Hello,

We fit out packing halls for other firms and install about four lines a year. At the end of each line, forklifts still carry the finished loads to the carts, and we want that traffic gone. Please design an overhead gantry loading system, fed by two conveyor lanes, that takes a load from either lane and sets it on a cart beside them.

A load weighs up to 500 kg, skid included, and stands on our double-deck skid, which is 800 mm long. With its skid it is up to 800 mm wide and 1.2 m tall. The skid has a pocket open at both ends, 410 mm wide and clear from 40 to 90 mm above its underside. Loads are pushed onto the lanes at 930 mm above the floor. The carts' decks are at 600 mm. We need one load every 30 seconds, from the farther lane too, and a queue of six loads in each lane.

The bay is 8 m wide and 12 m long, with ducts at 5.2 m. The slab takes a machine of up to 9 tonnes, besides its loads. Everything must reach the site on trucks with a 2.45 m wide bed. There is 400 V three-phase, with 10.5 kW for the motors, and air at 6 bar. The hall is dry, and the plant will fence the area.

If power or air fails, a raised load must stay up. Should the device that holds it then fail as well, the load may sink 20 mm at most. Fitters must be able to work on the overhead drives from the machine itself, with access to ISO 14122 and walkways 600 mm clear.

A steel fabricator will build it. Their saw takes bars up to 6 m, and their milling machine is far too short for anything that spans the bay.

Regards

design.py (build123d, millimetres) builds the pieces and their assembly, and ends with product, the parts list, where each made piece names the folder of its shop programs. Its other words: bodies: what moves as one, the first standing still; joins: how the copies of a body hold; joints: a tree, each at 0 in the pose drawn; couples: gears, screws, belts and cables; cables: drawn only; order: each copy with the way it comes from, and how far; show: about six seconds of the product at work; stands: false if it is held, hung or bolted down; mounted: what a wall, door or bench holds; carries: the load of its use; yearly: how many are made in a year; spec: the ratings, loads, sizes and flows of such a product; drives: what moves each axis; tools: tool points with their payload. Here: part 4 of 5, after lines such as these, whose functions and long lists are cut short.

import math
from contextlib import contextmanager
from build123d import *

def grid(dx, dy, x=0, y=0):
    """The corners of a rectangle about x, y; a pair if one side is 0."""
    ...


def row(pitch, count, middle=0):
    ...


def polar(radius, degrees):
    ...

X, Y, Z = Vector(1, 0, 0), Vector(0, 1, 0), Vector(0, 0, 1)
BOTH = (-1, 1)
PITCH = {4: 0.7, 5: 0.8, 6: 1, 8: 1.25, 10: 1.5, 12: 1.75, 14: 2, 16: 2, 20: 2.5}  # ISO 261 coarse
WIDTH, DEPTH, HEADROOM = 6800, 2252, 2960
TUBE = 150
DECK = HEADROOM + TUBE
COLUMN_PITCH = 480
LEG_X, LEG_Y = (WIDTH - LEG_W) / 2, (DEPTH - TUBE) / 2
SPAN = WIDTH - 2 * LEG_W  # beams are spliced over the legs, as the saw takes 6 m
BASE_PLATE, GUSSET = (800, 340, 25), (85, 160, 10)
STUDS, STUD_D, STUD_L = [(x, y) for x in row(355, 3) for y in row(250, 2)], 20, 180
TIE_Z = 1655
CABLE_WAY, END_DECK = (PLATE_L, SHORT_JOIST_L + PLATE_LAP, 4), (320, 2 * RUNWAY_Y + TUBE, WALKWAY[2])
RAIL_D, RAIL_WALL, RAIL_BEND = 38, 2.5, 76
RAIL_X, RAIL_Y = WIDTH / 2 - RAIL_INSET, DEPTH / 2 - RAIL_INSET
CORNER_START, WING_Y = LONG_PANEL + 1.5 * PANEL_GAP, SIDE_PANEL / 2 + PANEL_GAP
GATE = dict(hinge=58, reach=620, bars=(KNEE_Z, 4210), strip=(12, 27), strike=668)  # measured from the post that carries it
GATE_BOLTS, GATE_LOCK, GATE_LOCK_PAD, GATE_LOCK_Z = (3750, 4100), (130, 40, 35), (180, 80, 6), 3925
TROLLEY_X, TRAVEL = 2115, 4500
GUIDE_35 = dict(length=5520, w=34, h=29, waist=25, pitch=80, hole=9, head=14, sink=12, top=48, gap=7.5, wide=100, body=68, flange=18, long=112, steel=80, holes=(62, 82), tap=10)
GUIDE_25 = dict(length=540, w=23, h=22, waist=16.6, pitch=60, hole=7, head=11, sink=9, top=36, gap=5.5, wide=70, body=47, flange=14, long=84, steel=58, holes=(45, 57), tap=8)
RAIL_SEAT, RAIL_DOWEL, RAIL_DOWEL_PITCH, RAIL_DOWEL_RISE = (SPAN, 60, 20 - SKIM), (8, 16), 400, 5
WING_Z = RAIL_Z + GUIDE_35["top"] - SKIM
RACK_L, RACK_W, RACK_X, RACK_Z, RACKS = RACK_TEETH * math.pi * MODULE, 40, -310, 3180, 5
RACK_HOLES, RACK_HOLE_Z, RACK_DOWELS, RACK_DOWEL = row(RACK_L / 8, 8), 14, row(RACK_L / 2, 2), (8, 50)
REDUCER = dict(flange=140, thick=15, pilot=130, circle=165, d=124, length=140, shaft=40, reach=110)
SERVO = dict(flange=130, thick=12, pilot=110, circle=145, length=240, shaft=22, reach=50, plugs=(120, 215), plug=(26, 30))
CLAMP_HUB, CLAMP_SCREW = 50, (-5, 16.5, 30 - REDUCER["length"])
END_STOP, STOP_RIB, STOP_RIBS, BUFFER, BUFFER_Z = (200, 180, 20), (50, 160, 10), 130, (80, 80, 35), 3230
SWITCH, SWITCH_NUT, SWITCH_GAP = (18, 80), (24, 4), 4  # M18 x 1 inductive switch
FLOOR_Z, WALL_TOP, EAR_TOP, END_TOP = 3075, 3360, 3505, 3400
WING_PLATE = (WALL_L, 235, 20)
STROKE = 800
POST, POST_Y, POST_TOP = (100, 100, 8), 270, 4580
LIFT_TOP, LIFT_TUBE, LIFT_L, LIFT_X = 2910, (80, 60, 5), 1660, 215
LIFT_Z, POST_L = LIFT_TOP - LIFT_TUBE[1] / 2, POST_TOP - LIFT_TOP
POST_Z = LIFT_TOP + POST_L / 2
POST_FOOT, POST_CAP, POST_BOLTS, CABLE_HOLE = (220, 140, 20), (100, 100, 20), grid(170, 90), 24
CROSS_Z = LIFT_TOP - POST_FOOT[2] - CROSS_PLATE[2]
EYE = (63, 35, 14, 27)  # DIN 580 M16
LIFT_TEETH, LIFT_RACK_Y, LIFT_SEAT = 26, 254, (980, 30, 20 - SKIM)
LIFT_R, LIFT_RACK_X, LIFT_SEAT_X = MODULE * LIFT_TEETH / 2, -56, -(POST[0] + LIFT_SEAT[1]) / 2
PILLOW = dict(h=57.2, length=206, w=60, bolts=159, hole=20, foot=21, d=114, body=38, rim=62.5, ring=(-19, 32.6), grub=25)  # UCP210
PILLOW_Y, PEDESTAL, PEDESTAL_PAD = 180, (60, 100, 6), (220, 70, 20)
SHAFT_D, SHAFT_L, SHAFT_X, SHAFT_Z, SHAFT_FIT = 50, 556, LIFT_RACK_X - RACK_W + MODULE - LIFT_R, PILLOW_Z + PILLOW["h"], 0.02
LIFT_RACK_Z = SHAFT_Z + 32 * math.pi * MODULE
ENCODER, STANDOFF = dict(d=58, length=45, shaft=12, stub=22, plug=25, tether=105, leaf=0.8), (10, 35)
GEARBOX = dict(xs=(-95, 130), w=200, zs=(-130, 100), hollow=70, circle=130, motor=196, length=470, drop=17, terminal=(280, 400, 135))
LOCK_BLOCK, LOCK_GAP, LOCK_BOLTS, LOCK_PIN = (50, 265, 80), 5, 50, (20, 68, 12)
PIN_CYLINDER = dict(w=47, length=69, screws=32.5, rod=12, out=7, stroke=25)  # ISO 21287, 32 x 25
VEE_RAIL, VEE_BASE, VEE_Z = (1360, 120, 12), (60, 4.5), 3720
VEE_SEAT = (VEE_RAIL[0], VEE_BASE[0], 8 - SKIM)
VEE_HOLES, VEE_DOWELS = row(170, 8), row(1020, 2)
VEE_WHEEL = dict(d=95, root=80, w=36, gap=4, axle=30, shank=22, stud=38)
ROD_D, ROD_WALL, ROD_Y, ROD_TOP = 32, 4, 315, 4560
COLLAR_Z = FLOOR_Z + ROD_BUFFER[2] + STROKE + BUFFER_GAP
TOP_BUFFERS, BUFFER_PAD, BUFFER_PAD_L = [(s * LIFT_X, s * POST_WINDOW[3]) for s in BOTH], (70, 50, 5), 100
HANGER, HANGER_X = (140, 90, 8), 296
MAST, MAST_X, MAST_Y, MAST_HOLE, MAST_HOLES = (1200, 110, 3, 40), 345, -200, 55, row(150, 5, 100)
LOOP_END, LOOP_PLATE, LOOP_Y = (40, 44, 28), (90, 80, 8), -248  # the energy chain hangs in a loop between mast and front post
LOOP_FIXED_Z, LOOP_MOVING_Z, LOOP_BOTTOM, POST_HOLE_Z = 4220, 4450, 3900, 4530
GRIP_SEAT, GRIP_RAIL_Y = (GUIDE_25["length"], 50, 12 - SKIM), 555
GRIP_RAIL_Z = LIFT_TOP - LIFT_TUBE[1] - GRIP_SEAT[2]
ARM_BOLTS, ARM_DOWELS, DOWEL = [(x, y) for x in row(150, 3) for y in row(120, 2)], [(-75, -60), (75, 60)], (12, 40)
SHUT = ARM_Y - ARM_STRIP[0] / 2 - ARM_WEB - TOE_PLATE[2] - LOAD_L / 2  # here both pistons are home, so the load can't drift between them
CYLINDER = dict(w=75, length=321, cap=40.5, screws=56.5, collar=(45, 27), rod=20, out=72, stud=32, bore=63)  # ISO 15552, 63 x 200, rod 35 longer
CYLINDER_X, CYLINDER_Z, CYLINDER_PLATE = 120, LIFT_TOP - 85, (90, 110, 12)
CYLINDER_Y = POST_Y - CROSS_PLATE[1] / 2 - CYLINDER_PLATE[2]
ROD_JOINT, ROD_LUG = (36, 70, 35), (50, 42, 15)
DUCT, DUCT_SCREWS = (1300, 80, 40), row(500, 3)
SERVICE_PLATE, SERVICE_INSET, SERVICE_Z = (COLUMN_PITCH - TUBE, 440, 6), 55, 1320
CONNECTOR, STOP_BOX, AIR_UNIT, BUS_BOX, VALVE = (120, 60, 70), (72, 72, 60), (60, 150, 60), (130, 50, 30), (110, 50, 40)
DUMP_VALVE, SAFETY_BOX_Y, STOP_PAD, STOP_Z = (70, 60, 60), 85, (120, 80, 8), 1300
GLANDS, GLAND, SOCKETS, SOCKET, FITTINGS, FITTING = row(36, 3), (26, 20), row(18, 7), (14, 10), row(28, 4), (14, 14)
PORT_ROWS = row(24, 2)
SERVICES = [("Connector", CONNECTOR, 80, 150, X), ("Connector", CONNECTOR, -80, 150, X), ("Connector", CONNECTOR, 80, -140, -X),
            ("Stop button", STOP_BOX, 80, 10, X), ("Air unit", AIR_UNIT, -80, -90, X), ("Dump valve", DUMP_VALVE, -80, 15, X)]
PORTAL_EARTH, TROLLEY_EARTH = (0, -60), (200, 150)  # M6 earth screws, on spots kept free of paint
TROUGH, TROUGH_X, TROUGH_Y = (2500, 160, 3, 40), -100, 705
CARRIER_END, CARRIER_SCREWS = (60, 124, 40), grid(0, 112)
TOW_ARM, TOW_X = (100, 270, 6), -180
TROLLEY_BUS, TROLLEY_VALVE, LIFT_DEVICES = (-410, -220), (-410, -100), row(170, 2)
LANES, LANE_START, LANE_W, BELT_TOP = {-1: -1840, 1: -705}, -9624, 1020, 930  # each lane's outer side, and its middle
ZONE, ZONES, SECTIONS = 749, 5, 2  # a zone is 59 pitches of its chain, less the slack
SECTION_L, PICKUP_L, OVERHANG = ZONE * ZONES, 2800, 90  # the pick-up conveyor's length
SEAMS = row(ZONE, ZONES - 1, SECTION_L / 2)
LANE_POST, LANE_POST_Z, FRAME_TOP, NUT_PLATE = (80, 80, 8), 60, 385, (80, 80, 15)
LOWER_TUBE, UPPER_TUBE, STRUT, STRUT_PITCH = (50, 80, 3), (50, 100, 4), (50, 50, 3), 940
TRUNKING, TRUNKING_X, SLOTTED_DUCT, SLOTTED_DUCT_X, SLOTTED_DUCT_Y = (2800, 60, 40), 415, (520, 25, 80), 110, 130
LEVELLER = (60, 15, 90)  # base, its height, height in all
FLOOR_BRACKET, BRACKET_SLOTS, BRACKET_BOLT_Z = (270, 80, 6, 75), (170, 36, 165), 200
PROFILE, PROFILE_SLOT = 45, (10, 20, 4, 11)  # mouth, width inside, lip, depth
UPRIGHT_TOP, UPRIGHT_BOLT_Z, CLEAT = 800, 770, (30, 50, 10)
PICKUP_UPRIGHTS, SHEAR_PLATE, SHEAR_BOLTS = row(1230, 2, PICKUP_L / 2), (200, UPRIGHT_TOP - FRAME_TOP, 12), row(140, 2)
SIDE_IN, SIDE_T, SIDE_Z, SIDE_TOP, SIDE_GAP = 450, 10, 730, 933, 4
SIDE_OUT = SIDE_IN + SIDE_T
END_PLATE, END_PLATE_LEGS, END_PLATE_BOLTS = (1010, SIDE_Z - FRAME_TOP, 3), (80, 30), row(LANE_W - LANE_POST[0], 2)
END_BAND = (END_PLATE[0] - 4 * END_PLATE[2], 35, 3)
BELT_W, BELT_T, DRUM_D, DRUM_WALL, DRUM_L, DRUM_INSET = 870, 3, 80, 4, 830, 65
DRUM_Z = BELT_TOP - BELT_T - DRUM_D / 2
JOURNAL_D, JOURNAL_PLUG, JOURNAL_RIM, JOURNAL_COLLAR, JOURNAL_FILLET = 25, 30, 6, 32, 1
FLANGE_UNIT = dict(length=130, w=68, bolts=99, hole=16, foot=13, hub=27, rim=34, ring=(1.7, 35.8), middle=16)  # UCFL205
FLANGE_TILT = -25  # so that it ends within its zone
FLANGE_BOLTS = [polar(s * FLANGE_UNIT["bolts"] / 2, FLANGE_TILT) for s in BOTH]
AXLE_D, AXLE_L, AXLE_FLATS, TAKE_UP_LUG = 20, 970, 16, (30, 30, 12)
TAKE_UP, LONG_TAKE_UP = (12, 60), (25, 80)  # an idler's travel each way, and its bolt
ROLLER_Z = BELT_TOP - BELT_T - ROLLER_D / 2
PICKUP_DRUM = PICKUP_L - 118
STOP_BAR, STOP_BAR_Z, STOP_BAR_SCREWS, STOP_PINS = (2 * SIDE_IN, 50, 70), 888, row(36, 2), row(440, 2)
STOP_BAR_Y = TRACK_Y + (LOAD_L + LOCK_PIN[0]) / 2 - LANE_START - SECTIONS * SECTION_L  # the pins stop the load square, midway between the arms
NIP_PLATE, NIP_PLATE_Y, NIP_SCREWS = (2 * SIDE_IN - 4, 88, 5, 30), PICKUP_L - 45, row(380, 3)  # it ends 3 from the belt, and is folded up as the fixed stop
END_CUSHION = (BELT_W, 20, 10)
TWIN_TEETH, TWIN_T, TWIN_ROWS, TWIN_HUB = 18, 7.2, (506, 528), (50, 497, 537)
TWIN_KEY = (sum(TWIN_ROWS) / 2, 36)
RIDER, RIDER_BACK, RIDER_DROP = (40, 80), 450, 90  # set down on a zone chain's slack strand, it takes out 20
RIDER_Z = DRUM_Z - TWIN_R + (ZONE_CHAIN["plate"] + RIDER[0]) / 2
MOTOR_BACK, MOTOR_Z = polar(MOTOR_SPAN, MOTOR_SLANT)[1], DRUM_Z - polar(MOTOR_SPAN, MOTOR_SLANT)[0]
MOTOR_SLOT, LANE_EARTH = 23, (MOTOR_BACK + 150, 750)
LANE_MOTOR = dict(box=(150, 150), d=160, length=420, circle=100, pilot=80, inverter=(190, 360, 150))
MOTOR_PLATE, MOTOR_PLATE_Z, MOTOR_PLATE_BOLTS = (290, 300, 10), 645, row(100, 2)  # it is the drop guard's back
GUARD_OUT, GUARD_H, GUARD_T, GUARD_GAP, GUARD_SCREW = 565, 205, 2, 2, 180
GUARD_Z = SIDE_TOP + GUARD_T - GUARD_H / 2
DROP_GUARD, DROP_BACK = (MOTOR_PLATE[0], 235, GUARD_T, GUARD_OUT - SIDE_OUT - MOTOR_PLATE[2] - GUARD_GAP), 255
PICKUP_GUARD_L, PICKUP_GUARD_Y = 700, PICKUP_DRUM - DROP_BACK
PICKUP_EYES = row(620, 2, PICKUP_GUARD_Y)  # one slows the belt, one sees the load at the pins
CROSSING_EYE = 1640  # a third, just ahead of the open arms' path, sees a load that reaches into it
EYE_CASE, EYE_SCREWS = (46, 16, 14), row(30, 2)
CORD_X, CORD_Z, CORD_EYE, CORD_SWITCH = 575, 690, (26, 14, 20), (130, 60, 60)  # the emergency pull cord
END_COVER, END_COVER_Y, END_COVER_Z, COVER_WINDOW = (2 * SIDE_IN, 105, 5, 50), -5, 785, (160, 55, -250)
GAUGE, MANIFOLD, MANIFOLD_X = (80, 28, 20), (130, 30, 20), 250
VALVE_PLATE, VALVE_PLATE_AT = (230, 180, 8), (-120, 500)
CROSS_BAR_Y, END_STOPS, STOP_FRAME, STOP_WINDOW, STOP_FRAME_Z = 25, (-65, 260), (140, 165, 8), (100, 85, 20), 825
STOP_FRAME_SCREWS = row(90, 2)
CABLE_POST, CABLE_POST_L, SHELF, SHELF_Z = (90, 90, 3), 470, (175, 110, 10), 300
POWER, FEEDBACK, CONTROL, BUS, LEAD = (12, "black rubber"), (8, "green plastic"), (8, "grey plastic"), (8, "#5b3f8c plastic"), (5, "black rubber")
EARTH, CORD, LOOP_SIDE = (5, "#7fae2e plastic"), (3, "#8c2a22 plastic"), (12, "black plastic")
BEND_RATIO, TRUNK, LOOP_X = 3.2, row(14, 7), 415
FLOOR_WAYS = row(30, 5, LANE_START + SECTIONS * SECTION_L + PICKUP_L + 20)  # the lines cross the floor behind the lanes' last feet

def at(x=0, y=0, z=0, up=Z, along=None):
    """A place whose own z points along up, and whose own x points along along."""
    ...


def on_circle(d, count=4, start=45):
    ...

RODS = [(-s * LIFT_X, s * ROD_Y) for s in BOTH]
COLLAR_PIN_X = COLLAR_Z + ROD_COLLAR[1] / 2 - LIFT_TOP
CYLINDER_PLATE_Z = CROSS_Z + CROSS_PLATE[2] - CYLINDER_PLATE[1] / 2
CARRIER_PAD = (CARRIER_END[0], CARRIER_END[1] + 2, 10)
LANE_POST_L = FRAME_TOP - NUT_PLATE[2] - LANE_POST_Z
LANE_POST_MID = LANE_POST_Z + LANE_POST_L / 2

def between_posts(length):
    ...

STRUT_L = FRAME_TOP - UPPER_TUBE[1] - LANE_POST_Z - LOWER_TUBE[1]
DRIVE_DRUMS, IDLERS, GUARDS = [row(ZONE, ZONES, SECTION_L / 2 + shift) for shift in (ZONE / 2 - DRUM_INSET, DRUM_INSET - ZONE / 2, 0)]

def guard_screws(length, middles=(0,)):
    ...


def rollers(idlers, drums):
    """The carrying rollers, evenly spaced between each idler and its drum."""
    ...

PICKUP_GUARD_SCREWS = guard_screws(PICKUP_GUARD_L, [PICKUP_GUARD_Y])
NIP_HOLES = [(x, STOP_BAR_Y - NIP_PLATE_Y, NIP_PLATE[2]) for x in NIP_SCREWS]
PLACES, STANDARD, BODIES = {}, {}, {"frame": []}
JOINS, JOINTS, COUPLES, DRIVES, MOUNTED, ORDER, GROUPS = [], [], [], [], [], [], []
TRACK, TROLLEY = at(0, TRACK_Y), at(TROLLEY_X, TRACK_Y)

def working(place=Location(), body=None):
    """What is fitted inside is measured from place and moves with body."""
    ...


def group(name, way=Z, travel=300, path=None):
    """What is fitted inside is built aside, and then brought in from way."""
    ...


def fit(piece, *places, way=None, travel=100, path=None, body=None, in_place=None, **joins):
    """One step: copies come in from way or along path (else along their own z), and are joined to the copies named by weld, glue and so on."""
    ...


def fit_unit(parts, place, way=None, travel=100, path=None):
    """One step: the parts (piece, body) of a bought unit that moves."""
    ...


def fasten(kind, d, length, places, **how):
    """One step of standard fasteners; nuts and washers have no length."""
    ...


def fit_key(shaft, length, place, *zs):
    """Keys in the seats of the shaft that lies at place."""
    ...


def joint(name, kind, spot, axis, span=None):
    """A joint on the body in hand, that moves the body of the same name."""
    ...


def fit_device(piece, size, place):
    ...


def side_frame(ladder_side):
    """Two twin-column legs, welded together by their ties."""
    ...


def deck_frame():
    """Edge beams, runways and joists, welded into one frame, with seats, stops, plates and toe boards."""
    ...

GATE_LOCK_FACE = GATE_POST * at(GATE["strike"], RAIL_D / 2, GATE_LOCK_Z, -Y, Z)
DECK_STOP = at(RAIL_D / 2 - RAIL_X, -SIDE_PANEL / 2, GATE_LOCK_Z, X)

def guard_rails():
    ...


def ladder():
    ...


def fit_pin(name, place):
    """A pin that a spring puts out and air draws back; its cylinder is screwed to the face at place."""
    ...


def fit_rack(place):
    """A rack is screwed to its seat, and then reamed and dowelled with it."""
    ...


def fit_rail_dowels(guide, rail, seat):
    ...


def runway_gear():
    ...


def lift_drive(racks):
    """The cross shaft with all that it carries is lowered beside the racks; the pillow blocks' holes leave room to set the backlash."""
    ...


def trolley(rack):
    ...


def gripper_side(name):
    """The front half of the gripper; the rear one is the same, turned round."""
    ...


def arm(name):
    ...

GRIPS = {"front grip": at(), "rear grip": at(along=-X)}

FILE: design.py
def lift_frame():
    """The frame with its posts and slides, raised into the guide wheels from below; gives the two vee rails and racks."""
    vee, racks = {}, []
    with group("lift frame", -Z, 1750):
        plates = fit("Cross plate", *[at(0, s * POST_Y, CROSS_Z) for s in BOTH])
        ends = fit("Lift end tube", *[half * at(0, (LIFT_TUBE[0] - LIFT_L) / 2, LIFT_Z, -Y) for half in GRIPS.values()], way=Z)
        for half, cross in zip(GRIPS.values(), plates):
            with working(half):
                tube = fit("Lift side tube", at(LIFT_X, 0, LIFT_Z, Z, -Y), way=X, weld=plates + ends)
                seats = fit("Grip rail seat", *[at(LIFT_X, s * GRIP_RAIL_Y, GRIP_RAIL_Z + GRIP_SEAT[2], -Z, Y) for s in BOTH], weld=tube)
                fit_rail_dowels(GUIDE_25, at(LIFT_X, GRIP_RAIL_Y, GRIP_RAIL_Z, -Z, Y), seats[1:])
                fit("Buffer pad", at(*TOP_BUFFERS[1], LIFT_TOP + BUFFER_PAD[1] / 2, Z, Y), weld=tube)
                fit("Stop rod", at(LIFT_X, -ROD_Y, LIFT_TOP, Y, Z), way=Z, weld=tube)
                fit("Cylinder plate", at(CYLINDER_X, -CYLINDER_Y, CYLINDER_PLATE_Z, -Y), way=Y, weld=[cross])
        for s in BOTH:
            with group("post"), working(at(0, s * POST_Y)):
                post = fit("Guide post", at(0, 0, POST_Z, s * Y, Z))
                fit("Post foot", at(0, 0, LIFT_TOP - POST_FOOT[2]), way=-Z, weld=post)
                fit("Post cap", at(0, 0, POST_TOP), weld=post)
                rack_y = s * (LIFT_RACK_Y - POST_Y)
                fit("Lift rack seat", at(LIFT_SEAT_X, rack_y + s * (RACK_W / 2 + LIFT_SEAT[2]), LIFT_RACK_Z, -s * Y, s * Z), way=-X, weld=post)
                fit("Vee rail seat", at(0, s * POST[0] / 2, VEE_Z, s * Y, Z), weld=post)
                racks += fit_rack(at(LIFT_RACK_X, rack_y, LIFT_RACK_Z, -X, s * Z))
                fit("Eye bolt", at(0, 0, POST_TOP + POST_CAP[2]))
                if s < 0:
                    fit("Grommet", at(POST[0] / 2, 0, POST_HOLE_Z, X), press=post)
                vee[s] = fit("Vee rail", rail := at(0, s * (POST[0] / 2 + VEE_SEAT[2]), VEE_Z, s * Y, Z))
                fasten("Cap screw", 8, 20, [rail * Pos(x, 0, VEE_RAIL[2] + VEE_BASE[1] - 10) for x in VEE_HOLES])
                fit("Rail dowel", *[rail * Pos(x, 0, -VEE_SEAT[2]) for x in VEE_DOWELS], travel=30, press=vee[s])
            fasten("Cap screw", 12, 40, [at(x, s * POST_Y + y, LIFT_TOP) for x, y in POST_BOLTS])
        for name, half in GRIPS.items():
            with working(half):
                gripper_side(name)
        fit("Wiring duct", duct := at(-LIFT_X - LIFT_TUBE[0] / 2, 0, LIFT_Z, -X, -Y))
        fasten("Cap screw", 5, 12, [duct * Pos(x, 0, 2) for x in DUCT_SCREWS], travel=60)
        for piece, size, x in zip(("Fieldbus box", "Valve"), (BUS_BOX, VALVE), LIFT_DEVICES):
            fit_device(piece, size, at(x, -LIFT_L / 2, LIFT_Z, -Y))
    return vee, racks


def stop_collar(number, x, y):
    """The lift's lower stop, pinned through its rod."""
    collar, rod = fit("Stop collar", at(x, y, COLLAR_Z), travel=750), [f"Stop rod-{number}"]
    fit("Collar pin", at(x, y, LIFT_TOP + COLLAR_PIN_X, Y), travel=80, press=collar + rod)
    fit("Rod plug", at(x, y, ROD_TOP), press=rod)


CARRIER_LOW, CARRIER_HIGH = DECK + CABLE_WAY[2] + TROUGH[2] + CARRIER_PAD[2], WING_Z + WING_PLATE[2] + TOW_ARM[2]
SERVICE_FACE = at(-LEG_X, LEG_Y - SERVICE_INSET + SERVICE_PLATE[2], SERVICE_Z, Y, -X)
SAFETY_FACE = SERVICE_FACE * at(0, SAFETY_BOX_Y, -SERVICE_PLATE[2], -Z)


def carrier_end(x, z):
    fit("Carrier end", at(x, TROUGH_Y, z))
    fasten("Cap screw", 5, 45, [at(x + dx, TROUGH_Y + dy, z + CARRIER_END[2]) for dx, dy in CARRIER_SCREWS])


def gantry():
    with working(TRACK):
        racks = runway_gear()
        joint("traverse", "slide", (TROLLEY_X, 0, WING_Z), X, [-TRAVEL / 2 - TROLLEY_X, TRAVEL / 2 - TROLLEY_X])
        carrier_end(0, CARRIER_LOW)
    for piece, size, x, y, along in SERVICES:
        fit_device(piece, size, SERVICE_FACE * at(x, y, along=along))
    fit_device("Safety box", BUS_BOX, SAFETY_FACE)
    fasten("Cap screw", 6, 8, [SERVICE_FACE * at(*PORTAL_EARTH)])
    with working(TROLLEY, "traverse"):
        wheels = trolley(racks[-1])
        carrier_end(TOW_X, CARRIER_HIGH)
        fit("Rod buffer", *[at(x, y, FLOOR_Z) for x, y in RODS], glue=["Trolley floor-1"])
        with working(body=joint("lift", "slide", (0, 0, SHAFT_Z), Z, [-STROKE, 0])):
            vee, lift_racks = lift_frame()
            for number, spot in enumerate(RODS, 1):
                stop_collar(number, *spot)
        lift_drive(lift_racks)
        fit_device("Loop end", LOOP_END, at(HANGER_X, LOOP_Y, LOOP_FIXED_Z, -X, Z))
        with working(body="lift"):
            fit_device("Loop end", LOOP_END, at(POST[0] / 2, LOOP_Y, LOOP_MOVING_Z, X, Z))
            for name, half in GRIPS.items():
                with working(half):
                    arm(name)
    for name, wheel, s, x in wheels:
        COUPLES.append({"follows": name, "drive": "lift", "ratio": math.copysign(math.degrees(2 / VEE_WHEEL["root"]), x), "between": [wheel, *vee[s]], "friction": True})


LANE_DRIVES, BELT_SPEED, RIGHT_STOPS = [], 300, ("right pick-up stop", "right pick-up second stop")


def base_frame(length, outer, uprights, short="", cable_post=False, duct=False):
    """The welded tube frame of one section on its feet."""
    tube_x, lower_z, upper_z = (LANE_W - LOWER_TUBE[0]) / 2, LANE_POST_Z + LOWER_TUBE[1] / 2, FRAME_TOP - UPPER_TUBE[1] / 2
    post_x, post_y = (LANE_W - LANE_POST[0]) / 2, (between_posts(length) + LANE_POST[0]) / 2
    struts, posts, ends, lower = row(STRUT_PITCH, 1 if short else 3), {}, {}, []
    corners = {(k, s): at(k * post_x, s * post_y, 0, k * X if k == outer else s * Y, Z) for k in BOTH for s in BOTH}
    with working(at(0, length / 2)):
        with group("conveyor frame"):
            for k in BOTH:
                pair = [fit("Corner post", corners[k, s] * Pos(LANE_POST_MID, 0, 0), way=Z) for s in BOTH]
                for s, post in zip(BOTH, pair):
                    for end in BOTH:
                        fit("Nut plate", at(k * post_x, s * post_y, LANE_POST_MID + end * LANE_POST_L / 2, end * Z), weld=post)
                    if not short:
                        fit("Joint plate", at(k * post_x, s * (post_y + LANE_POST[0] / 2), upper_z, s * Y), weld=post)
                    posts[k, s] = post
                low = fit(f"{short}lower tube".capitalize(), at(k * tube_x, 0, lower_z, Z, Y), way=k * X, weld=sum(pair, []))
                high = fit(f"{short}upper tube".capitalize(), at(k * tube_x, 0, upper_z, Z, Y), way=k * X, weld=sum(pair, []))
                fit("Strut", *[at(k * tube_x, y, lower_z + (LOWER_TUBE[1] + STRUT_L) / 2, k * X, Z) for y in struts], weld=low + high)
                fit("Cleat", *[at(k * (SIDE_OUT + PROFILE / 2), y - (length + PROFILE) / 2, FRAME_TOP + CLEAT[1] / 2, -Y) for y in uprights], way=Z, weld=high)
                if short:  # takes the load's knock against the stop
                    fit("Shear plate", at(k * SIDE_OUT, 0, FRAME_TOP + SHEAR_PLATE[1] / 2, k * X, k * Y), way=Z, weld=high)
                lower += low
            for s in BOTH:
                y = s * (post_y + (LANE_POST[0] - LOWER_TUBE[0]) / 2)
                ends[s] = fit("Lower cross tube", at(0, y, lower_z), way=s * Y, weld=posts[-1, s] + posts[1, s])
                fit("Upper cross tube", at(0, y, upper_z), way=s * Y, weld=posts[-1, s] + posts[1, s])
            crossing = fit("Middle cross tube", *[at(0, y, lower_z) for y in struts], weld=lower)
            if not short:
                fit("Trunking", at(outer * TRUNKING_X, 0, lower_z + STRUT[1] / 2, Z, Y), travel=300, glue=crossing)
            if duct:
                fit("Slotted duct", at(SLOTTED_DUCT_X, SLOTTED_DUCT_Y - length / 2, LANE_POST_Z + LOWER_TUBE[1]), way=-Y, glue=ends[-1])
            if cable_post:
                x, top = outer * (LANE_W / 2 + SHELF[0] - SHELF[1] / 2), SHELF_Z + SHELF[2] + CABLE_POST_L
                shelf = fit("Shelf", at(outer * (LANE_W + SHELF[0]) / 2, -post_y, SHELF_Z), weld=posts[outer, -1])
                fit("Post plug", at(x, -post_y, top), press=fit("Cable post", at(x, -post_y, top - CABLE_POST_L / 2, X, Z), way=Z, weld=shelf))
            fit("Levelling foot", *[at(k * post_x, s * post_y) for k, s in corners], way=-Z, travel=60)
            for corner in corners.values():
                MOUNTED.extend(fit("Floor bracket", corner * Pos(FLOOR_BRACKET[0] / 2, 0, LANE_POST[0] / 2)))
                fasten("Bolt", 8, 16, [corner * Pos(BRACKET_BOLT_Z, y, LANE_POST[0] / 2 + FLOOR_BRACKET[2]) for y in row(BRACKET_SLOTS[1], 2)])
    return [(k * (SIDE_OUT + PROFILE / 2), y) for k in BOTH for y in uprights]


def lug_face(take_up):
    """From an idler to the far face of its take-up lug."""
    return take_up[0] + AXLE_D + TAKE_UP_LUG[2]


def welded_rail(piece, side, idlers, take_up):
    """A side rail with a take-up lug behind each idler."""
    with group("side rail", side * X, 150):
        rail = fit(piece, at(side * (SIDE_IN + SIDE_T / 2) - SIDE_T / 2, 0, SIDE_Z, X))
        fit("Take up lug", *[at(side * (SIDE_OUT + TAKE_UP_LUG[0] / 2), y + lug_face(take_up), DRUM_Z, -Y) for y in idlers], way=side * X, weld=rail)


def close_deck(axles, uprights):
    """Screws the carrying rollers' axles and the uprights to both rails."""
    for k in BOTH:
        fasten("Bolt", 8, 25, [at(k * SIDE_OUT, y, ROLLER_Z, k * X) for y in axles])
        fit("Upright", *[at(k * (SIDE_OUT + PROFILE / 2), y, FRAME_TOP, Y, Z) for y in uprights], way=k * X)
        fasten("Bolt", 8, 40, [at(k * SIDE_IN, y, UPRIGHT_BOLT_Z, -k * X) for y in uprights])


def tension(idlers, take_up):
    """A bolt with a lock nut pushes each end of an idler's axle."""
    spots = [at(k * (SIDE_OUT + TAKE_UP_LUG[0] / 2), y, DRUM_Z, Y) for y in idlers for k in BOTH]
    fasten("Nut", 8, 0, [spot * Pos(0, 0, lug_face(take_up)) for spot in spots])
    fasten("Bolt", 8, take_up[1], [spot * Pos(0, 0, AXLE_D / 2 + take_up[1]) for spot in spots], travel=lug_face(take_up))


def keyed_sprocket(place):
    fit_key(JOURNAL_D, TWIN_KEY[1], place, TWIN_KEY[0])
    sprocket = fit("Twin sprocket", place, travel=70)
    fasten("Set screw", 6, 12, [place * at(-JOURNAL_D / 2 - 12, 0, TWIN_KEY[0], -X)])
    return sprocket


def section_drive(name, outer, drums, drum_ys):
    """The gearmotor turns the last drum, and each drum the one before it."""
    out, motor_y, sprockets = outer * X, drum_ys[-1] - MOTOR_BACK, []
    for drum, y in zip(drums, drum_ys):
        with working(body=drum):
            sprockets += keyed_sprocket(at(0, y, DRUM_Z, out, Z))
    face = at(outer * SIDE_OUT, motor_y, MOTOR_Z, out, Z)
    fit("Motor plate", at(outer * (SIDE_OUT + MOTOR_PLATE[2] / 2) - MOTOR_PLATE[2] / 2, drum_ys[-1] - DROP_BACK, MOTOR_PLATE_Z, X), way=out)
    fasten("Bolt", 10, 20, [at(outer * (SIDE_OUT + MOTOR_PLATE[2]), motor_y + dy, UPRIGHT_BOLT_Z, out) for dy in MOTOR_PLATE_BOLTS])
    by = fit_unit([("Lane gearmotor", None), ("Lane motor shaft", joint(name, "hinge", (outer * SIDE_OUT, motor_y, MOTOR_Z), -X))], face, -out, 120)
    fasten("Bolt", 8, 25, [face * Pos(x, y, MOTOR_PLATE[2]) for x, y in on_circle(LANE_MOTOR["circle"])])
    fasten("Cap screw", 6, 8, [at(outer * SIDE_IN, drum_ys[-1] - LANE_EARTH[0], LANE_EARTH[1], -out)])
    with working(body=name):
        driver = keyed_sprocket(at(0, motor_y, MOTOR_Z, out, Z))[0]
    DRIVES.append({"joint": name, "by": by, "rated": 105, "peak": 160, "speed": round(math.degrees(BELT_SPEED / (DRUM_D / 2 + BELT_T)))})
    LANE_DRIVES.append(name)
    for k, (drum, sprocket, y) in enumerate(zip(drums[::-1], sprockets[::-1], drum_ys[::-1])):
        toward = Y if k else Vector(0, -MOTOR_BACK, MOTOR_Z - DRUM_Z)
        chain = fit("Zone chain" if k else "Motor chain", at(outer * TWIN_ROWS[k % 2], y, DRUM_Z, out, toward), in_place="opened")
        COUPLES.append({"follows": drum, "drive": name, "between": [sprocket, driver], "belt": chain[0]})
        name, driver = drum, sprocket
    if riders := [at(outer * SIDE_OUT, y - RIDER_BACK, RIDER_Z, out) for y in drum_ys[1:]]:
        fit("Chain rider", *riders)
        fasten("Bolt", 10, 100, [rider * Pos(0, 0, RIDER[1]) for rider in riders])
        fasten("Nut", 10, 0, [rider * at(0, 0, -SIDE_T, -Z) for rider in riders])


def hang_guard(outer, piece, y, drop=None):
    """A guard goes on from the aisle; over a drive, a drop guard (piece, y) is welded under it."""
    place = lambda along, z: at(outer * GUARD_OUT, along, z, -outer * X, -outer * Y)
    if not drop:
        fit(piece, place(y, GUARD_Z), way=outer * X, travel=130)
        return
    with group("drive guard", outer * X, 130):
        fit(drop[0], place(drop[1], GUARD_Z - (GUARD_H + DROP_GUARD[1]) / 2), way=-Z, weld=fit(piece, place(y, GUARD_Z)))


def section_guards(outer):
    hands = ("Left", "Right")[::-outer]
    hang_guard(outer, f"{hands[0]} end guard", GUARDS[0])
    for y in GUARDS[1:-1]:
        hang_guard(outer, "Middle guard", y)
    hang_guard(outer, f"{hands[1]} drive guard", GUARDS[-1], ("Drop guard", DRIVE_DRUMS[-1] - DROP_BACK))
    top_edge(outer, guard_screws(ZONE, GUARDS), SEAMS)


def top_edge(outer, screws, eyes):
    """The guards' screws, and the light sensors with their reflectors."""
    x = SIDE_IN + SIDE_T / 2
    fasten("Cap screw", 5, 12, [at(outer * x, y, SIDE_TOP + GUARD_T) for y in screws])
    for piece, k in (("Light sensor", outer), ("Reflector", -outer)):
        fit(piece, *[at(k * x, y, SIDE_TOP, Z, Y) for y in eyes])
        fasten("Cap screw", 5, 25, [at(k * x, y + dy, SIDE_TOP + EYE_CASE[2]) for y in eyes for dy in EYE_SCREWS])


SECTION_CORD_EYES, PICKUP_CORD_EYES = (SEAMS[0], SEAMS[-1]), PICKUP_UPRIGHTS[:1]


def cord_eyes(outer, uprights):
    fit("Cord eye", *[at(outer * (SIDE_OUT + PROFILE), y, CORD_Z, outer * X) for y in uprights], travel=40)


def belt_deck(name, outer, rail, belt_piece, idlers, drum_ys, take_up, uprights):
    """Carrying rollers, drums and idlers between two side rails, with their belts and drive."""
    out, drums, pairs = outer * X, [], []
    welded_rail(rail, -outer, idlers, take_up)
    for k, y in enumerate(rollers(idlers, drum_ys), 1):
        fit_unit([("Roller axle", None), ("Roller shell", joint(f"{name} roller {k}", "hinge", (0, y, ROLLER_Z), -X))], at(0, y, ROLLER_Z, X), Z)
    welded_rail(rail, outer, idlers, take_up)
    close_deck(rollers(idlers, drum_ys), uprights)
    for k, (y, idler_y) in enumerate(zip(drum_ys, idlers), 1):
        drums.append(joint(f"{name} drum {k}", "hinge", (0, y, DRUM_Z), -X))
        with group("drum", travel=100), working(at(0, y, DRUM_Z), drums[-1]):
            tube = fit("Drum tube", at())
            fit("Drive journal", at(up=out, along=Z), weld=tube)
            fit("Plain journal", at(up=-out), weld=tube)
        idler = joint(f"{name} idler {k}", "hinge", (0, idler_y, DRUM_Z), -X)
        _, shell = fit_unit([("Idler axle", None), ("Idler shell", idler)], at(0, idler_y, DRUM_Z, X, Z), path=[(take_up[0] + (AXLE_D - 3) / 2) * Y, 100 * Z])
        pairs.append({"follows": idler, "drive": drums[-1], "between": [shell, *tube]})
    for k in BOTH:
        for drum, y in zip(drums, drum_ys):
            fit_unit([("Flange bearing", None), ("Flange bearing ring", drum)], at(k * SIDE_OUT, y, DRUM_Z, k * X, Vector(0, *polar(1, FLANGE_TILT))))
        fasten("Bolt", 14, 25, [at(k * (SIDE_OUT + FLANGE_UNIT["foot"]), y + dy, DRUM_Z + dz, k * X) for y in drum_ys for dy, dz in FLANGE_BOLTS])
    for pair, y in zip(pairs, idlers):  # a belt is drawn in open and laced, so it is changed with the rails on
        COUPLES.append({**pair, "belt": fit(belt_piece, at(0, y, DRUM_Z), in_place="threaded")[0]})
    tension(idlers, take_up)
    section_drive(name, outer, drums, drum_ys)


def end_cover():
    """The left lane's near end: a cover with the air gauge and couplings."""
    fit("End cover", at(0, END_COVER_Y, END_COVER_Z, Y), way=-Y)
    for k in BOTH:
        fasten("Bolt", 8, 25, [at(k * SIDE_OUT, CROSS_BAR_Y, UPRIGHT_BOLT_Z, k * X)])
        fasten("Nut", 8, 0, [at(k * (SIDE_IN - END_COVER[2]), CROSS_BAR_Y, UPRIGHT_BOLT_Z, -k * X)])
    fit("Pressure gauge", at(0, END_COVER_Y, END_COVER_Z, -Y))
    fasten("Nut", 10, 0, [at(0, END_COVER_Y + END_COVER[2], END_COVER_Z, Y)])
    fit_device("Air manifold", MANIFOLD, at(MANIFOLD_X, END_COVER_Y, END_COVER_Z, -Y))


def cart_stops():
    """The right lane's near end: a bar with two frames that keep a cart off the belt."""
    fit("Cross bar", at(-SIDE_IN, CROSS_BAR_Y, UPRIGHT_BOLT_Z), way=-Y)
    for k in BOTH:
        fasten("Bolt", 8, 25, [at(k * SIDE_OUT, CROSS_BAR_Y, UPRIGHT_BOLT_Z, k * X)])
    y = CROSS_BAR_Y - PROFILE / 2
    fit("Stop frame", *[at(x, y, STOP_FRAME_Z, -Y) for x in END_STOPS])
    fasten("Bolt", 8, 40, [at(x + dx, y - STOP_FRAME[2], UPRIGHT_BOLT_Z, -Y) for x in END_STOPS for dx in STOP_FRAME_SCREWS])


def stand_on_cleats(spots):
    fasten("Bolt", 8, 40, [at(x, y - PROFILE / 2 - CLEAT[2], FRAME_TOP + CLEAT[1] / 2, -Y) for x, y in spots])


LANE_VALVE = at(VALVE_PLATE_AT[0], OVERHANG + END_PLATE_LEGS[0] - END_PLATE[2] - VALVE_PLATE[2], VALVE_PLATE_AT[1] + VALVE[1] / 2, -Y)


def conveyor_section(name, outer, first):
    """Five belts between two side rails, on a tube frame. They index together, one load's pitch at a time."""
    valve_end = first and outer < 0
    spots = base_frame(SECTION_L, outer, SEAMS, cable_post=outer < 0 and not first, duct=valve_end)
    for s in BOTH:
        y = SECTION_L / 2 + s * (SECTION_L / 2 - OVERHANG)
        web = at(0, y - s * END_PLATE_LEGS[0], FRAME_TOP + END_PLATE[1] / 2, s * Y, -s * X)
        with group("end plate", travel=100):
            end = fit("End plate", web)
            fit("End band", web * Pos(0, (END_PLATE[1] - END_BAND[1]) / 2, END_PLATE_LEGS[1]), weld=end)
            if valve_end and s < 0:
                fit("Valve plate", at(VALVE_PLATE_AT[0], y + END_PLATE_LEGS[0] - END_PLATE[2], VALVE_PLATE_AT[1], -Y), weld=end)
        fasten("Bolt", 16, 30, [at(x, y - s * LANE_POST[0] / 2, FRAME_TOP + END_PLATE[2]) for x in END_PLATE_BOLTS])
    with group("belt deck", travel=600):
        belt_deck(name, outer, "Side rail", "Belt", IDLERS, DRIVE_DRUMS, TAKE_UP, SEAMS)
        if valve_end:
            end_cover()
        elif first:
            cart_stops()
        section_guards(outer)
        cord_eyes(outer, SECTION_CORD_EYES)
    stand_on_cleats(spots)
    if valve_end:
        fit_device("Valve", VALVE, LANE_VALVE)


def lane_stop(name):
    """Two pins place the load and sink before it is lifted; behind them the nip plate's rim stops whatever passes."""
    top = STOP_BAR_Z + STOP_BAR[2] / 2
    fit("Stop bar", at(0, STOP_BAR_Y, STOP_BAR_Z), way=Y)
    for k in BOTH:
        fasten("Bolt", 8, 25, [at(k * SIDE_OUT, STOP_BAR_Y, STOP_BAR_Z + dz, k * X) for dz in STOP_BAR_SCREWS])
    for pin, x in zip(("stop", "second stop"), STOP_PINS):
        fit_pin(f"{name} {pin}", at(x, STOP_BAR_Y, top - STOP_BAR[2]))
    with working(at(0, NIP_PLATE_Y, top)):
        filler = fit("Nip plate", at())
        fasten("Countersunk screw", 6, 16, [at(*spot) for spot in NIP_HOLES])
        fit("End cushion", at(0, NIP_PLATE[1] / 2 - NIP_PLATE[2], NIP_PLATE[3] - END_CUSHION[1] / 2, -Y), way=Z, glue=filler)


def pickup_conveyor(name, outer):
    """One belt brings the load under the gripper; past the second light sensor it creeps up to the stop."""
    spots = base_frame(PICKUP_L, outer, PICKUP_UPRIGHTS, "short ")
    with group("pick-up deck", travel=600):
        belt_deck(name, outer, "Short side rail", "Long belt", [DRUM_INSET], [PICKUP_DRUM], LONG_TAKE_UP, PICKUP_UPRIGHTS)
        lane_stop(name)
        hang_guard(outer, "Pickup guard", PICKUP_GUARD_Y, ("Pickup drop guard", PICKUP_GUARD_Y))
        top_edge(outer, PICKUP_GUARD_SCREWS, [CROSSING_EYE, *PICKUP_EYES])
        cord_eyes(outer, PICKUP_CORD_EYES)
    stand_on_cleats(spots)
    for k in BOTH:
        fasten("Bolt", 10, 22, [at(k * (SIDE_OUT + SHEAR_PLATE[2]), PICKUP_L / 2 + dy, UPRIGHT_BOLT_Z, k * X) for dy in SHEAR_BOLTS])
    fit_device("Cord switch", CORD_SWITCH, at(outer * (SIDE_OUT + SHEAR_PLATE[2]), PICKUP_L / 2, CORD_Z, outer * X))


for side in BOTH:
    with working(at(side * LEG_X)):
        side_frame(side < 0)
STUD_SPOTS = [(k * LEG_X + x, s * LEG_Y + y) for k in BOTH for s in BOTH for x, y in STUDS]
levelling_studs = fit("Levelling stud", *[at(x, y, STUD_L) for x, y in STUD_SPOTS], travel=STUD_L)
JOINS.extend([stud, f"Base plate-{k // len(STUDS) + 1}", "glue"] for k, stud in enumerate(levelling_studs))  # thread locker, once the portal is level
fasten("Nut", STUD_D, 0, [at(x, y, BASE_PLATE[2]) for x, y in STUD_SPOTS], travel=STUD_L)
deck_frame()
guard_rails()
ladder()
gantry()
for side, lane in zip(BOTH, ("left", "right")):
    for number in range(SECTIONS):
        with group("conveyor section", travel=1000), working(at(LANES[side], LANE_START + number * SECTION_L)):
            conveyor_section(f"{lane} lane {number + 1}", side, number == 0)
    with group("pick-up conveyor", travel=1000), working(at(LANES[side], LANE_START + SECTIONS * SECTION_L)):
        pickup_conveyor(f"{lane} pick-up", side)


# ---------------------------------------------------------------- parts list

S235, S355, C45, DC01 = "mild steel S235", "structural steel S355", "steel C45", "steel DC01"
AL6063 = "aluminium 6063-T6"
BEIGE, YELLOW, GREY, DARK = "#c9c19b paint", "#d9be32 paint", "#85878a paint", "#2e3236 paint"


def made(material, finish, *names):
    return {name: {"folder": name.lower().replace(" ", "_"), "material": material, "finish": finish} for name in names}


def bought(name, material, finish, grams, *threads, **words):
    return {"bought": name, "material": material, "finish": finish, "grams": grams, **({"threads": sum(threads, [])} if threads else {}), **words}


def thread(d, length, spots=((0, 0, 0),), way=Z, male=False, pitch=None):
    return [{"male": male, "d": d, "pitch": pitch or PITCH[d], "from": list(Vector(*s)), "to": list(Vector(*s) + way * length)} for s in spots]


PIECES = dict(STANDARD)
PIECES |= made(S235, BEIGE, "Base plate", "Gusset", "Column", "Ladder column", "Leg tie", "Side tie", "Upper tie", "Tie plate", "Tie flange", "Cap plate", "Deck pad",
               "Front beam", "Rear beam", "End beam", "Corner beam", "Beam cap", "Runway beam", "Runway end", "Cross beam", "Joist", "Walkway plate", "End deck plate",
               "Splice plate", "Short joist", "Cable way plate", "Stringer", "Gangway plate", "Ledge", "Stop pad")
PIECES |= made(S235, GREY, "Front toe board", "Rear toe board", "End toe board")
PIECES |= made(S235, YELLOW, "Long hoop", "Side hoop", "Right corner hoop", "Left corner hoop", "Long knee rail", "Side knee rail",
               "Ladder knee rail", "Grab knee rail", "Corner knee rail", "Rail foot", "Rail clamp", "Ladder stile", "Ladder foot", "Ladder stay", "Ladder pad",
               "Cage hoop", "Cage strap", "Sign plate", "Clamp spacer", "Ladder step", "Gate lock pad")
PIECES |= made(S355, YELLOW, "Ladder hoop", "Grab hoop")
PIECES |= made(S235, DARK, "Rung")
PIECES["Levelling stud"] = {"bought": f"ROD M{STUD_D}x{STUD_L}", "finish": "blackened steel"}
PIECES |= made(S235, BEIGE, "End stop", "Stop rib", "Switch cam", "Cable riser", "Cable trough", "Carrier pad", "Tow arm", "Pedestal", "Pedestal pad", "Torque lug", "Cable mast",
               "Guide post", "Post foot", "Post cap", "Buffer pad", "Lift side tube", "Lift end tube", "Cylinder plate", "Torque arm", "Pinion guard", "Pinion cover", "Pinion tray", "Pinion apron",
               "Switch hanger", "Loop plate", "Slow cam", "Reducer plate", "Jack lug")
PIECES |= made(S355, BEIGE, "Trolley floor", "Front wall", "Rear wall", "End wall", "Wing plate", "Cross plate", "Stop rod")
PIECES |= made(S355, YELLOW, "Slide plate", "Rod lug", "Arm flange", "Arm web", "Arm back", "Arm side", "Toe plate")

PIECES |= made(S355, DARK, "Toe")
PIECES |= made(S235, "steel", "Rail seat", "Rack seat", "Grip rail seat", "Lift rack seat", "Vee rail seat")
PIECES |= made(S355, "zinc steel", "Stop collar")
PIECES |= made(S235, DARK, "Service plate")
PIECES |= made(S355, "blackened steel", "Lock wheel", "Lock hub")
PIECES |= made(C45, "blackened steel", "Rack", "Pinion", "Lift shaft", "Lift pinion", "Lock block", "Lock pin")
PIECES |= made("rubber NBR", "black rubber", "Toe pad")


def block_threads(guide):
    return thread(guide["tap"], guide["flange"], [(x, y, guide["top"]) for x, y in grid(*guide["holes"])], -Z)


RAIL_35, RAIL_25 = "profile rail 35, 5520 long, with two flanged carriages, 49.5 kN each", "profile rail 25, 540 long, with two flanged carriages, 26.5 kN each"
PLANETARY = "planetary reducer 10:1, frame 140, 400 N m, with clamping hub"
SERVO_SET = "AC servo motor 400 V 2 kW, 6.4 N m at 3000 rpm, with 24 V brake, absolute encoder and thermal protector"
HOIST = "helical-bevel gear motor 400 V 4 kW, 26:1, 655 N m, hollow shaft 50, with spring brake 55 N m and thermal protector"
UCP210, SHAFT_ENCODER = "pillow block bearing UCP210, shaft 50", "multi-turn absolute encoder 58 mm, hollow shaft 12, with spring tether, 24 V"
VEE_BEARING = "vee guide wheel bearing 95 on eccentric stud M20, 20 kN"
ISO_15552 = "ISO 15552 air cylinder 63 x 200, rod 35 longer, with two reed switches and pilot check valves with hand release"
ISO_21287 = "compact air cylinder 32 x 25, single-acting, spring-extended, with exhaust throttle and two reed switches"
SAFETY_GATE = "self-closing safety gate 650 with middle bar and spring hinge, EN ISO 14122"
PIECES |= {
    "Traverse rail": bought(RAIL_35, "bearing steel", "ground steel", 34800),
    "Traverse block": bought(RAIL_35, "bearing steel", "ground steel", 1560, block_threads(GUIDE_35)),
    "Grip rail": bought(RAIL_25, "bearing steel", "ground steel", 1730),
    "Grip block": bought(RAIL_25, "bearing steel", "ground steel", 590, block_threads(GUIDE_25)),
    "Reducer housing": bought(PLANETARY, "steel", "grey paint", 9000, thread(8, 20, [(x, y, -REDUCER["length"]) for x, y in on_circle(SERVO["circle"])]),
                              thread(10, REDUCER["thick"], [(x, y, 0) for x, y in on_circle(REDUCER["circle"])], -Z)),
    "Reducer output": bought(PLANETARY, "steel", "steel", 4000),
    "Reducer input": bought(PLANETARY, "steel", "steel", 600, thread(6, 17, [(1, *CLAMP_SCREW[1:])], X)),
    "Servo motor": bought(SERVO_SET, "aluminium", "black paint", 8500),
    "Servo rotor": bought(SERVO_SET, "steel", "steel", 3000),
    "Lift gearmotor": bought(HOIST, "cast iron", "grey paint", 72000, thread(10, 22, [(x, GEARBOX["w"] / 2, z) for x, z in on_circle(GEARBOX["circle"])], -Y)),
    "Lift hollow shaft": bought(HOIST, "steel", "steel", 9000),
    "Pillow block": bought(UCP210, "cast iron", "green paint", 2450),
    "Pillow block ring": bought(UCP210, "bearing steel", "steel", 350, thread(8, (PILLOW["rim"] - SHAFT_D) / 2, [(PILLOW["rim"] / 2, 0, PILLOW["grub"])], -X)),
    "Encoder": bought(SHAFT_ENCODER, "aluminium", "aluminium", 300),
    "Standoff": bought("hexagon standoff M5 x 35, tapped through", "steel", "zinc steel", 18, thread(5, STANDOFF[1])),
    "Encoder hub": bought(SHAFT_ENCODER, "stainless steel", "steel", 80, thread(4, 6, [(0, 12, ENCODER["length"] - 5)], -Y)),
    "Guide stud": bought(VEE_BEARING, "steel", "blackened steel", 370, thread(20, VEE_WHEEL["stud"] - 13, [(0, 0, -13)], -Z, male=True)),
    "Guide wheel": bought(VEE_BEARING, "bearing steel", "ground steel", 1400),
    "Vee rail": bought("double-edge vee guide rail 120 x 1360, hardened and ground", "bearing steel", "ground steel", 16500),
    "Grip cylinder": bought(ISO_15552, "aluminium", "anodised aluminium", 2200, thread(8, 16, [(x, y, 0) for x, y in grid(CYLINDER["screws"], CYLINDER["screws"])], -Z)),
    "Grip cylinder rod": bought(ISO_15552, "steel", "chrome", 920, thread(16, CYLINDER["stud"], [(0, 0, CYLINDER["out"] + SHUT)], male=True, pitch=1.5)),
    "Rod joint": bought("floating rod joint M16 x 1.5", "steel", "zinc steel", 450, thread(16, CYLINDER["stud"] + 2, pitch=1.5), thread(16, ROD_JOINT[2], [(0, 0, ROD_JOINT[1])], male=True)),
    "Pin cylinder": bought(ISO_21287, "aluminium", "aluminium", 310),
    "Pin cylinder rod": bought(ISO_21287, "stainless steel", "stainless steel", 52, thread(8, LOCK_PIN[2] + 2, [(0, 0, PIN_CYLINDER["out"])], -Z)),
    "Buffer": bought("cellular polyurethane buffer 80 x 80, 700 J, on steel plate with stud M12", "steel", "black rubber", 600, thread(12, BUFFER[2], way=-Z, male=True)),
    "Rod buffer": bought("polyurethane ring buffer 80 x 40 x 40", "rubber", "black rubber", 180),
    "Collar pin": bought("slotted spring pin ISO 8752 12 x 60, heavy duty, 104 kN", "spring steel", "blackened steel", 35),
    "Rod plug": bought("rubber tube plug 32", "rubber EPDM", "black rubber", 13),
    "Rail dowel": {"bought": f"ISO2338 {RAIL_DOWEL[0]}x{RAIL_DOWEL[1]}"},
    "Rack dowel": {"bought": f"ISO2338 {RACK_DOWEL[0]}x{RACK_DOWEL[1]}"},
    "Gate bracket": bought(SAFETY_GATE, "steel", YELLOW, 1800, thread(8, GATE["strip"][1] - RAIL_D / 2, [(RAIL_D / 2, 0, z) for z in GATE_BOLTS], X)),
    "Gate": bought(SAFETY_GATE, "steel", YELLOW, 7100),
    "Gate lock": bought("coded safety switch with magnetic guard lock 500 N, 24 V, two channels", "PBT-GF30", "black plastic", 400),
    "Eye bolt": bought("lifting eye bolt DIN 580 M16", "steel", "zinc steel", 280, thread(16, EYE[3], way=-Z, male=True)),
    "Dowel": {"bought": f"ISO2338 {DOWEL[0]}x{DOWEL[1]}"},
    "Proximity switch": bought("inductive proximity sensor M18 x 1, range 8 mm, 24 V, M12 plug", "brass", "nickel", 70, thread(*SWITCH, male=True, pitch=1)),
    "Switch nut": bought("thin lock nut M18 x 1", "brass", "nickel", 8, thread(SWITCH[0], SWITCH_NUT[1], pitch=1)),
    "Cable clamp": bought("split cable frame with strain relief inserts", "PA6", "black plastic", 50),
    "Grommet": bought("cable grommet for a 24 hole", "rubber", "black rubber", 2),
    "Wiring duct": bought("wiring duct 80 x 40 with lid", "PVC", "#e4e4de plastic", 800),
    "Connector": bought("heavy-duty connector socket 24B in surface housing, keyed, 400 V 16 A", "aluminium", "grey paint", 600),
    "Stop button": bought("emergency stop station, 40 mm head, 2 NC", "PC", "red plastic", 200),
    "Air unit": bought("air filter regulator G1/2 with gauge and lockable shut-off valve, 6 bar", "aluminium", "aluminium", 900),
    "Dump valve": bought("two-channel safety exhaust and soft-start valve G1/2 with pressure switch, 24 V 4 W", "aluminium", "aluminium", 700),
    "Safety box": bought("safe fieldbus I/O module IP67, 24 V, 14 sockets M12", "PBT-GF30", "yellow plastic", 300),
    "Fieldbus box": bought("fieldbus I/O module IP67, 24 V, 14 sockets M12", "PBT-GF30", "black plastic", 300),
    "Valve": bought("pneumatic solenoid valve block, two 5/3 valves, spring-centred to exhaust, 24 V 2 W", "aluminium", "aluminium", 500),
    "Carrier end": bought("end bracket with strain relief, of an energy chain 100 x 24, R100, 2900 long", "PA6-GF30", "black plastic", 150),
    "Loop end": bought("end bracket with strain relief, of an energy chain 22 x 14, R100, 950 long", "PA6-GF30", "black plastic", 45),
}
PIECES |= made(S235, BEIGE, "Corner post", "Nut plate", "Floor bracket", "Lower tube", "Upper tube", "Short lower tube", "Short upper tube", "Lower cross tube",
               "Upper cross tube", "Middle cross tube", "Strut", "Cleat", "End plate", "Motor plate", "Shelf", "Shear plate", "Pickup guard", "Joint plate", "End band")
PIECES |= made(S235, DARK, "End cover")
PIECES |= made(S235, GREY, "Side rail", "Short side rail", "Take up lug", "Stop frame", "Valve plate", "Cable post")
PIECES |= made(DC01, YELLOW, "Middle guard", "Left end guard", "Right end guard", "Left drive guard", "Right drive guard", "Drop guard")
PIECES["Pickup drop guard"] = {**PIECES["Drop guard"], "finish": BEIGE}
PIECES |= made(S235, "zinc steel", "Nip plate")
PIECES |= made("rubber NBR", "black rubber", "End cushion")
PIECES |= made(S355, "zinc steel", "Drum tube", "Drive journal", "Plain journal", "Stop bar")
PIECES |= made(AL6063, "anodised aluminium", "Upright", "Cross bar")
UCFL205, IDLER = "oval flanged bearing unit UCFL205, shaft 25", "conveyor roller 80 x 830 on sealed ball bearings, axle 20 with flats"
ROLLER = "conveyor roller 60 x 830 on sealed ball bearings, 3 kN, axle 15 tapped M8"
LANE_SET = "helical gear motor 400 V 750 W, 21:1, flange B14, with inverter and thermal protector"
PIECES |= {
    "Levelling foot": bought("steel levelling foot M16 x 65, base 60", "steel", "blackened steel", 380, thread(16, LEVELLER[2] - 25, [(0, 0, LEVELLER[2])], -Z, male=True)),
    "Belt": bought("conveyor belt 870 x 1490 x 3, with two guide strips K10 and hinged lacing", "rubber", "#989ba3 rubber", 4300),
    "Long belt": bought("conveyor belt 870 x 5490 x 3, with two guide strips K10 and hinged lacing", "rubber", "#989ba3 rubber", 15600),
    "Idler axle": bought(IDLER, "steel", "steel", 2400),
    "Idler shell": bought(IDLER, "steel", "zinc steel", 5200),
    "Roller axle": bought(ROLLER, "steel", "steel", 1250, *[thread(8, 20, [(0, 0, s * SIDE_IN)], -s * Z) for s in BOTH]),
    "Roller shell": bought(ROLLER, "steel", "zinc steel", 2700),
    "Chain rider": bought("round tensioner shoe 40 x 80, PE 1000 on a steel core", "steel", "black plastic", 400),
    "Cord eye": bought("pull cord eye bolt M8 with collar", "steel", "zinc steel", 55, thread(8, PROFILE_SLOT[3] + CORD_EYE[2], way=-Z, male=True)),
    "Cord switch": bought("emergency pull cord switch, latching, 2 NC, with 8 m of cord", "zinc", "yellow paint", 900),
    "Pressure gauge": bought("panel pressure gauge 80, 10 bar, back entry through its M10 stud", "stainless steel", "stainless steel", 250, thread(10, GAUGE[2], way=-Z, male=True)),
    "Air manifold": bought("air manifold with three quick couplings", "aluminium", "aluminium", 350),
    "Trunking": bought("self-adhesive trunking 60 x 40 with lid", "PVC", "#46708c plastic", 1400),
    "Slotted duct": bought("self-adhesive slotted wiring duct 25 x 80 with lid", "PVC", "grey plastic", 250),
    "Flange bearing": bought(UCFL205, "cast iron", "dark grey paint", 540),
    "Flange bearing ring": bought(UCFL205, "bearing steel", "steel", 100),
    "Twin sprocket": bought("double simplex sprocket 08B-1, 18 teeth, bore 25, keyway 8", "steel C45", "steel", 680, thread(6, (TWIN_HUB[0] - JOURNAL_D) / 2, [(-TWIN_HUB[0] / 2, 0, TWIN_KEY[0])], X)),
    "Zone chain": bought("roller chain 08B-1, simplex, 136 pitches", "steel", "grey steel", 1200),
    "Motor chain": bought("roller chain 08B-1, simplex, 78 pitches", "steel", "grey steel", 690),
    "Lane gearmotor": bought(LANE_SET, "aluminium", "dark grey paint", 19000, thread(8, 18, [(x, y, 0) for x, y in on_circle(LANE_MOTOR["circle"])], -Z)),
    "Lane motor shaft": bought(LANE_SET, "steel", "steel", 1800),
    "Light sensor": bought("retro-reflective light sensor, 24 V", "ABS", "black plastic", 20),
    "Reflector": bought("reflector block for a light sensor", "ABS", "black plastic", 10),
    "Post plug": bought("ribbed tube plug 90 x 90", "LDPE", "black plastic", 60),
}


# ---------------------------------------------------------------- cables and air tubes

CABLES = []


def on(body, place=Location()):
    """Turns coordinates that are measured from place into points of body."""
    return lambda *spots: [(body, (place * Pos(*spot)).position) for spot in spots]


def cable(kind, corners, radius=0):
    """A line through the corners, each rounded as far as its neighbours leave room."""
    d, finish = kind
    legs = [b - a for (_, a), (_, b) in zip(corners, corners[1:])]
    wanted = [0, *[(radius or BEND_RATIO * d) * math.tan(math.radians(a.get_angle(b)) / 2) for a, b in zip(legs, legs[1:])], 0]
    through = []
    for k, leg in enumerate(legs):
        way, room = leg.normalized(), min(1, (leg.length - 1) / (wanted[k] + wanted[k + 1] or 1))
        for (body, spot), back in ((corners[k], wanted[k]), (corners[k + 1], -wanted[k + 1])):
            through.append([body, [round(v, 1) for v in spot + way * back * room], [round(v, 3) for v in way]])
    CABLES.append({"d": d, "finish": finish, "through": [b for a, b in zip([None, *through], through) if a != b]})


def port(body, place, size, plug, x, y, clear):
    """The two corners that lead straight out of a socket or fitting."""
    return on(body, place)((x, y, size[2] + plug[1]), (x, y, size[2] + plug[1] + clear))


def sockets(body, place, clear=40):
    return [port(body, place, BUS_BOX, SOCKET, x, y, clear) for y in PORT_ROWS for x in SOCKETS]


def fittings(body, place, clear=40):
    return [port(body, place, VALVE, FITTING, x, y, clear) for y in PORT_ROWS for x in FITTINGS]


def gland(number, x, clear):
    _, _, u, v, along = SERVICES[number]
    mouth = CONNECTOR[1] / 2 + GLAND[1]
    return on("frame", SERVICE_FACE * at(u, v, along=along))((x, mouth, CONNECTOR[2] / 2), (x, mouth + clear, CONNECTOR[2] / 2))


def air_outlet(x, clear):
    _, _, u, v, _ = SERVICES[-1]
    return on("frame", SERVICE_FACE * at(u + x, v + DUMP_VALVE[1] / 2, DUMP_VALVE[2] / 2))((0, 0, 0), (0, clear, 0))


fixed, carried, lifted = on("frame"), on("traverse", TROLLEY), on("lift", TROLLEY)
TROLLEY_SOCKETS = sockets("traverse", TROLLEY * at(*TROLLEY_BUS, FLOOR_Z))
TROLLEY_FITTINGS = fittings("traverse", TROLLEY * at(*TROLLEY_VALVE, FLOOR_Z))
LIFT_SOCKETS = sockets("lift", TROLLEY * at(LIFT_DEVICES[0], -LIFT_L / 2, LIFT_Z, -Y))
LIFT_FITTINGS = fittings("lift", TROLLEY * at(LIFT_DEVICES[1], -LIFT_L / 2, LIFT_Z, -Y))
AISLE_Y, MAST_FOOT_Y = -PILLOW_Y, MAST_Y + 70  # the hollow pedestal takes the lines past the lock wheel


def stop_button_lead():
    (_, _, x, socket_y, _), (_, _, _, button_y, _) = SERVICES[0], SERVICES[3]
    cable(CONTROL, on("frame", SERVICE_FACE)((x, button_y + STOP_BOX[1] / 2, STOP_BOX[2] / 2), (x, socket_y - CONNECTOR[1] / 2, STOP_BOX[2] / 2)))


def safety_lines():
    """The other stop buttons, the gate's lock, the pull cords and the dump valve meet at the safety box."""
    inputs, plate_face = iter(sockets("frame", SAFETY_FACE)), on("frame", SERVICE_FACE)
    under_tie, inner, near, button_y = TIE_Z - TUBE / 2 - 4, LEG_X - COLUMN_PITCH / 2, LEG_Y - TUBE - 60, TUBE / 2 - LEG_Y + STOP_PAD[2] + STOP_BOX[2] / 2
    from_button = lambda x: fixed((x, button_y, STOP_Z + STOP_BOX[1] / 2), (x, button_y, under_tie), (x, near, under_tie))
    beside, under_beam = SPAN / 2 - 4, HEADROOM - 4
    across = fixed((beside, near + 60, under_tie), (beside, LEG_Y, under_tie), (beside, LEG_Y, under_beam), (-beside, LEG_Y, under_beam), (-beside, LEG_Y, under_tie - 60), (-beside, near, under_tie - 60))
    lock, button, outside = on("frame", GATE_LOCK_FACE), on("frame", DECK_STOP), -WIDTH / 2 - 4
    cable(LEAD, lock((-GATE_LOCK[0] / 2, 0, 20), (-150, 0, 20)) + button((-20, -150, 30), (-20, -STOP_BOX[1] / 2, 30)))
    from_deck = button((20, -STOP_BOX[1] / 2, 30), (20, -500, 30), (-60, -600, 30)) + fixed(*[(x, 60 - WING_Y, z) for x, z in ((outside, GATE_LOCK_Z - 600), (outside, under_tie), (-RAIL_X, under_tie))], (-RAIL_X, near, under_tie))
    for way in (from_button(-inner), from_button(inner) + across, from_deck):
        cable(LEAD, way + next(inputs)[::-1])
    over = SERVICE_PLATE[1] / 2 + 20
    cable(LEAD, next(inputs) + plate_face((-8, over, -86), (-8, over, 30), (-8, SERVICES[-1][3], 30), (SERVICES[-1][2] + DUMP_VALVE[0] / 2, SERVICES[-1][3], 30)))
    cable(BUS, next(inputs) + plate_face((26, over, -86), (26, over, 15), (26, SERVICES[0][3] + CONNECTOR[1] / 2, 15)))
    for outer in BOTH:
        lane, switch_x, switch_y = on("frame", at(LANES[outer], LANE_START)), outer * (SIDE_OUT + SHEAR_PLATE[2] + CORD_SWITCH[2] / 2), SECTIONS * SECTION_L + PICKUP_L / 2
        eyes = [SECTION_CORD_EYES[0], SECTIONS * SECTION_L + PICKUP_CORD_EYES[0]]
        cable(CORD, lane(*[(outer * CORD_X, y, CORD_Z) for y in eyes], (switch_x, switch_y - CORD_SWITCH[0] / 2, CORD_Z)))
        x, y, floor, behind = outer * (LANE_W / 2 + 20), switch_y + CORD_SWITCH[0], LEAD[0] / 2, FLOOR_WAYS[4] + 10 * outer
        down = lane((switch_x, switch_y + CORD_SWITCH[0] / 2, CORD_Z), (switch_x, y, CORD_Z), (x, y, FRAME_TOP + 40), (x, y, floor), (0, y, floor))
        cable(LEAD, down + fixed((LANES[outer], behind, floor), (10 * outer - LEG_X, behind, floor), (10 * outer - LEG_X, near, floor), (10 * outer - LEG_X, near, STOP_Z)) + next(inputs)[::-1])


def earth_leads():
    """The portal is earthed from the lower connector, and the trolley from the hoist's terminal box."""
    (_, _, u, v, _), (x, y) = SERVICES[2], PORTAL_EARTH
    cable(EARTH, on("frame", SERVICE_FACE)((u - 30, v + CONNECTOR[1] / 2, 20), (u - 30, y, 20), (x + 20, y, 3), (x + 5, y, 3)))
    (x, y), z = TROLLEY_EARTH, SHAFT_Z + GEARBOX["terminal"][2] - 22
    cable(EARTH, carried((x, GEARBOX["w"] / 4, z), (x, y, z), (x, y, FLOOR_Z + 6)))
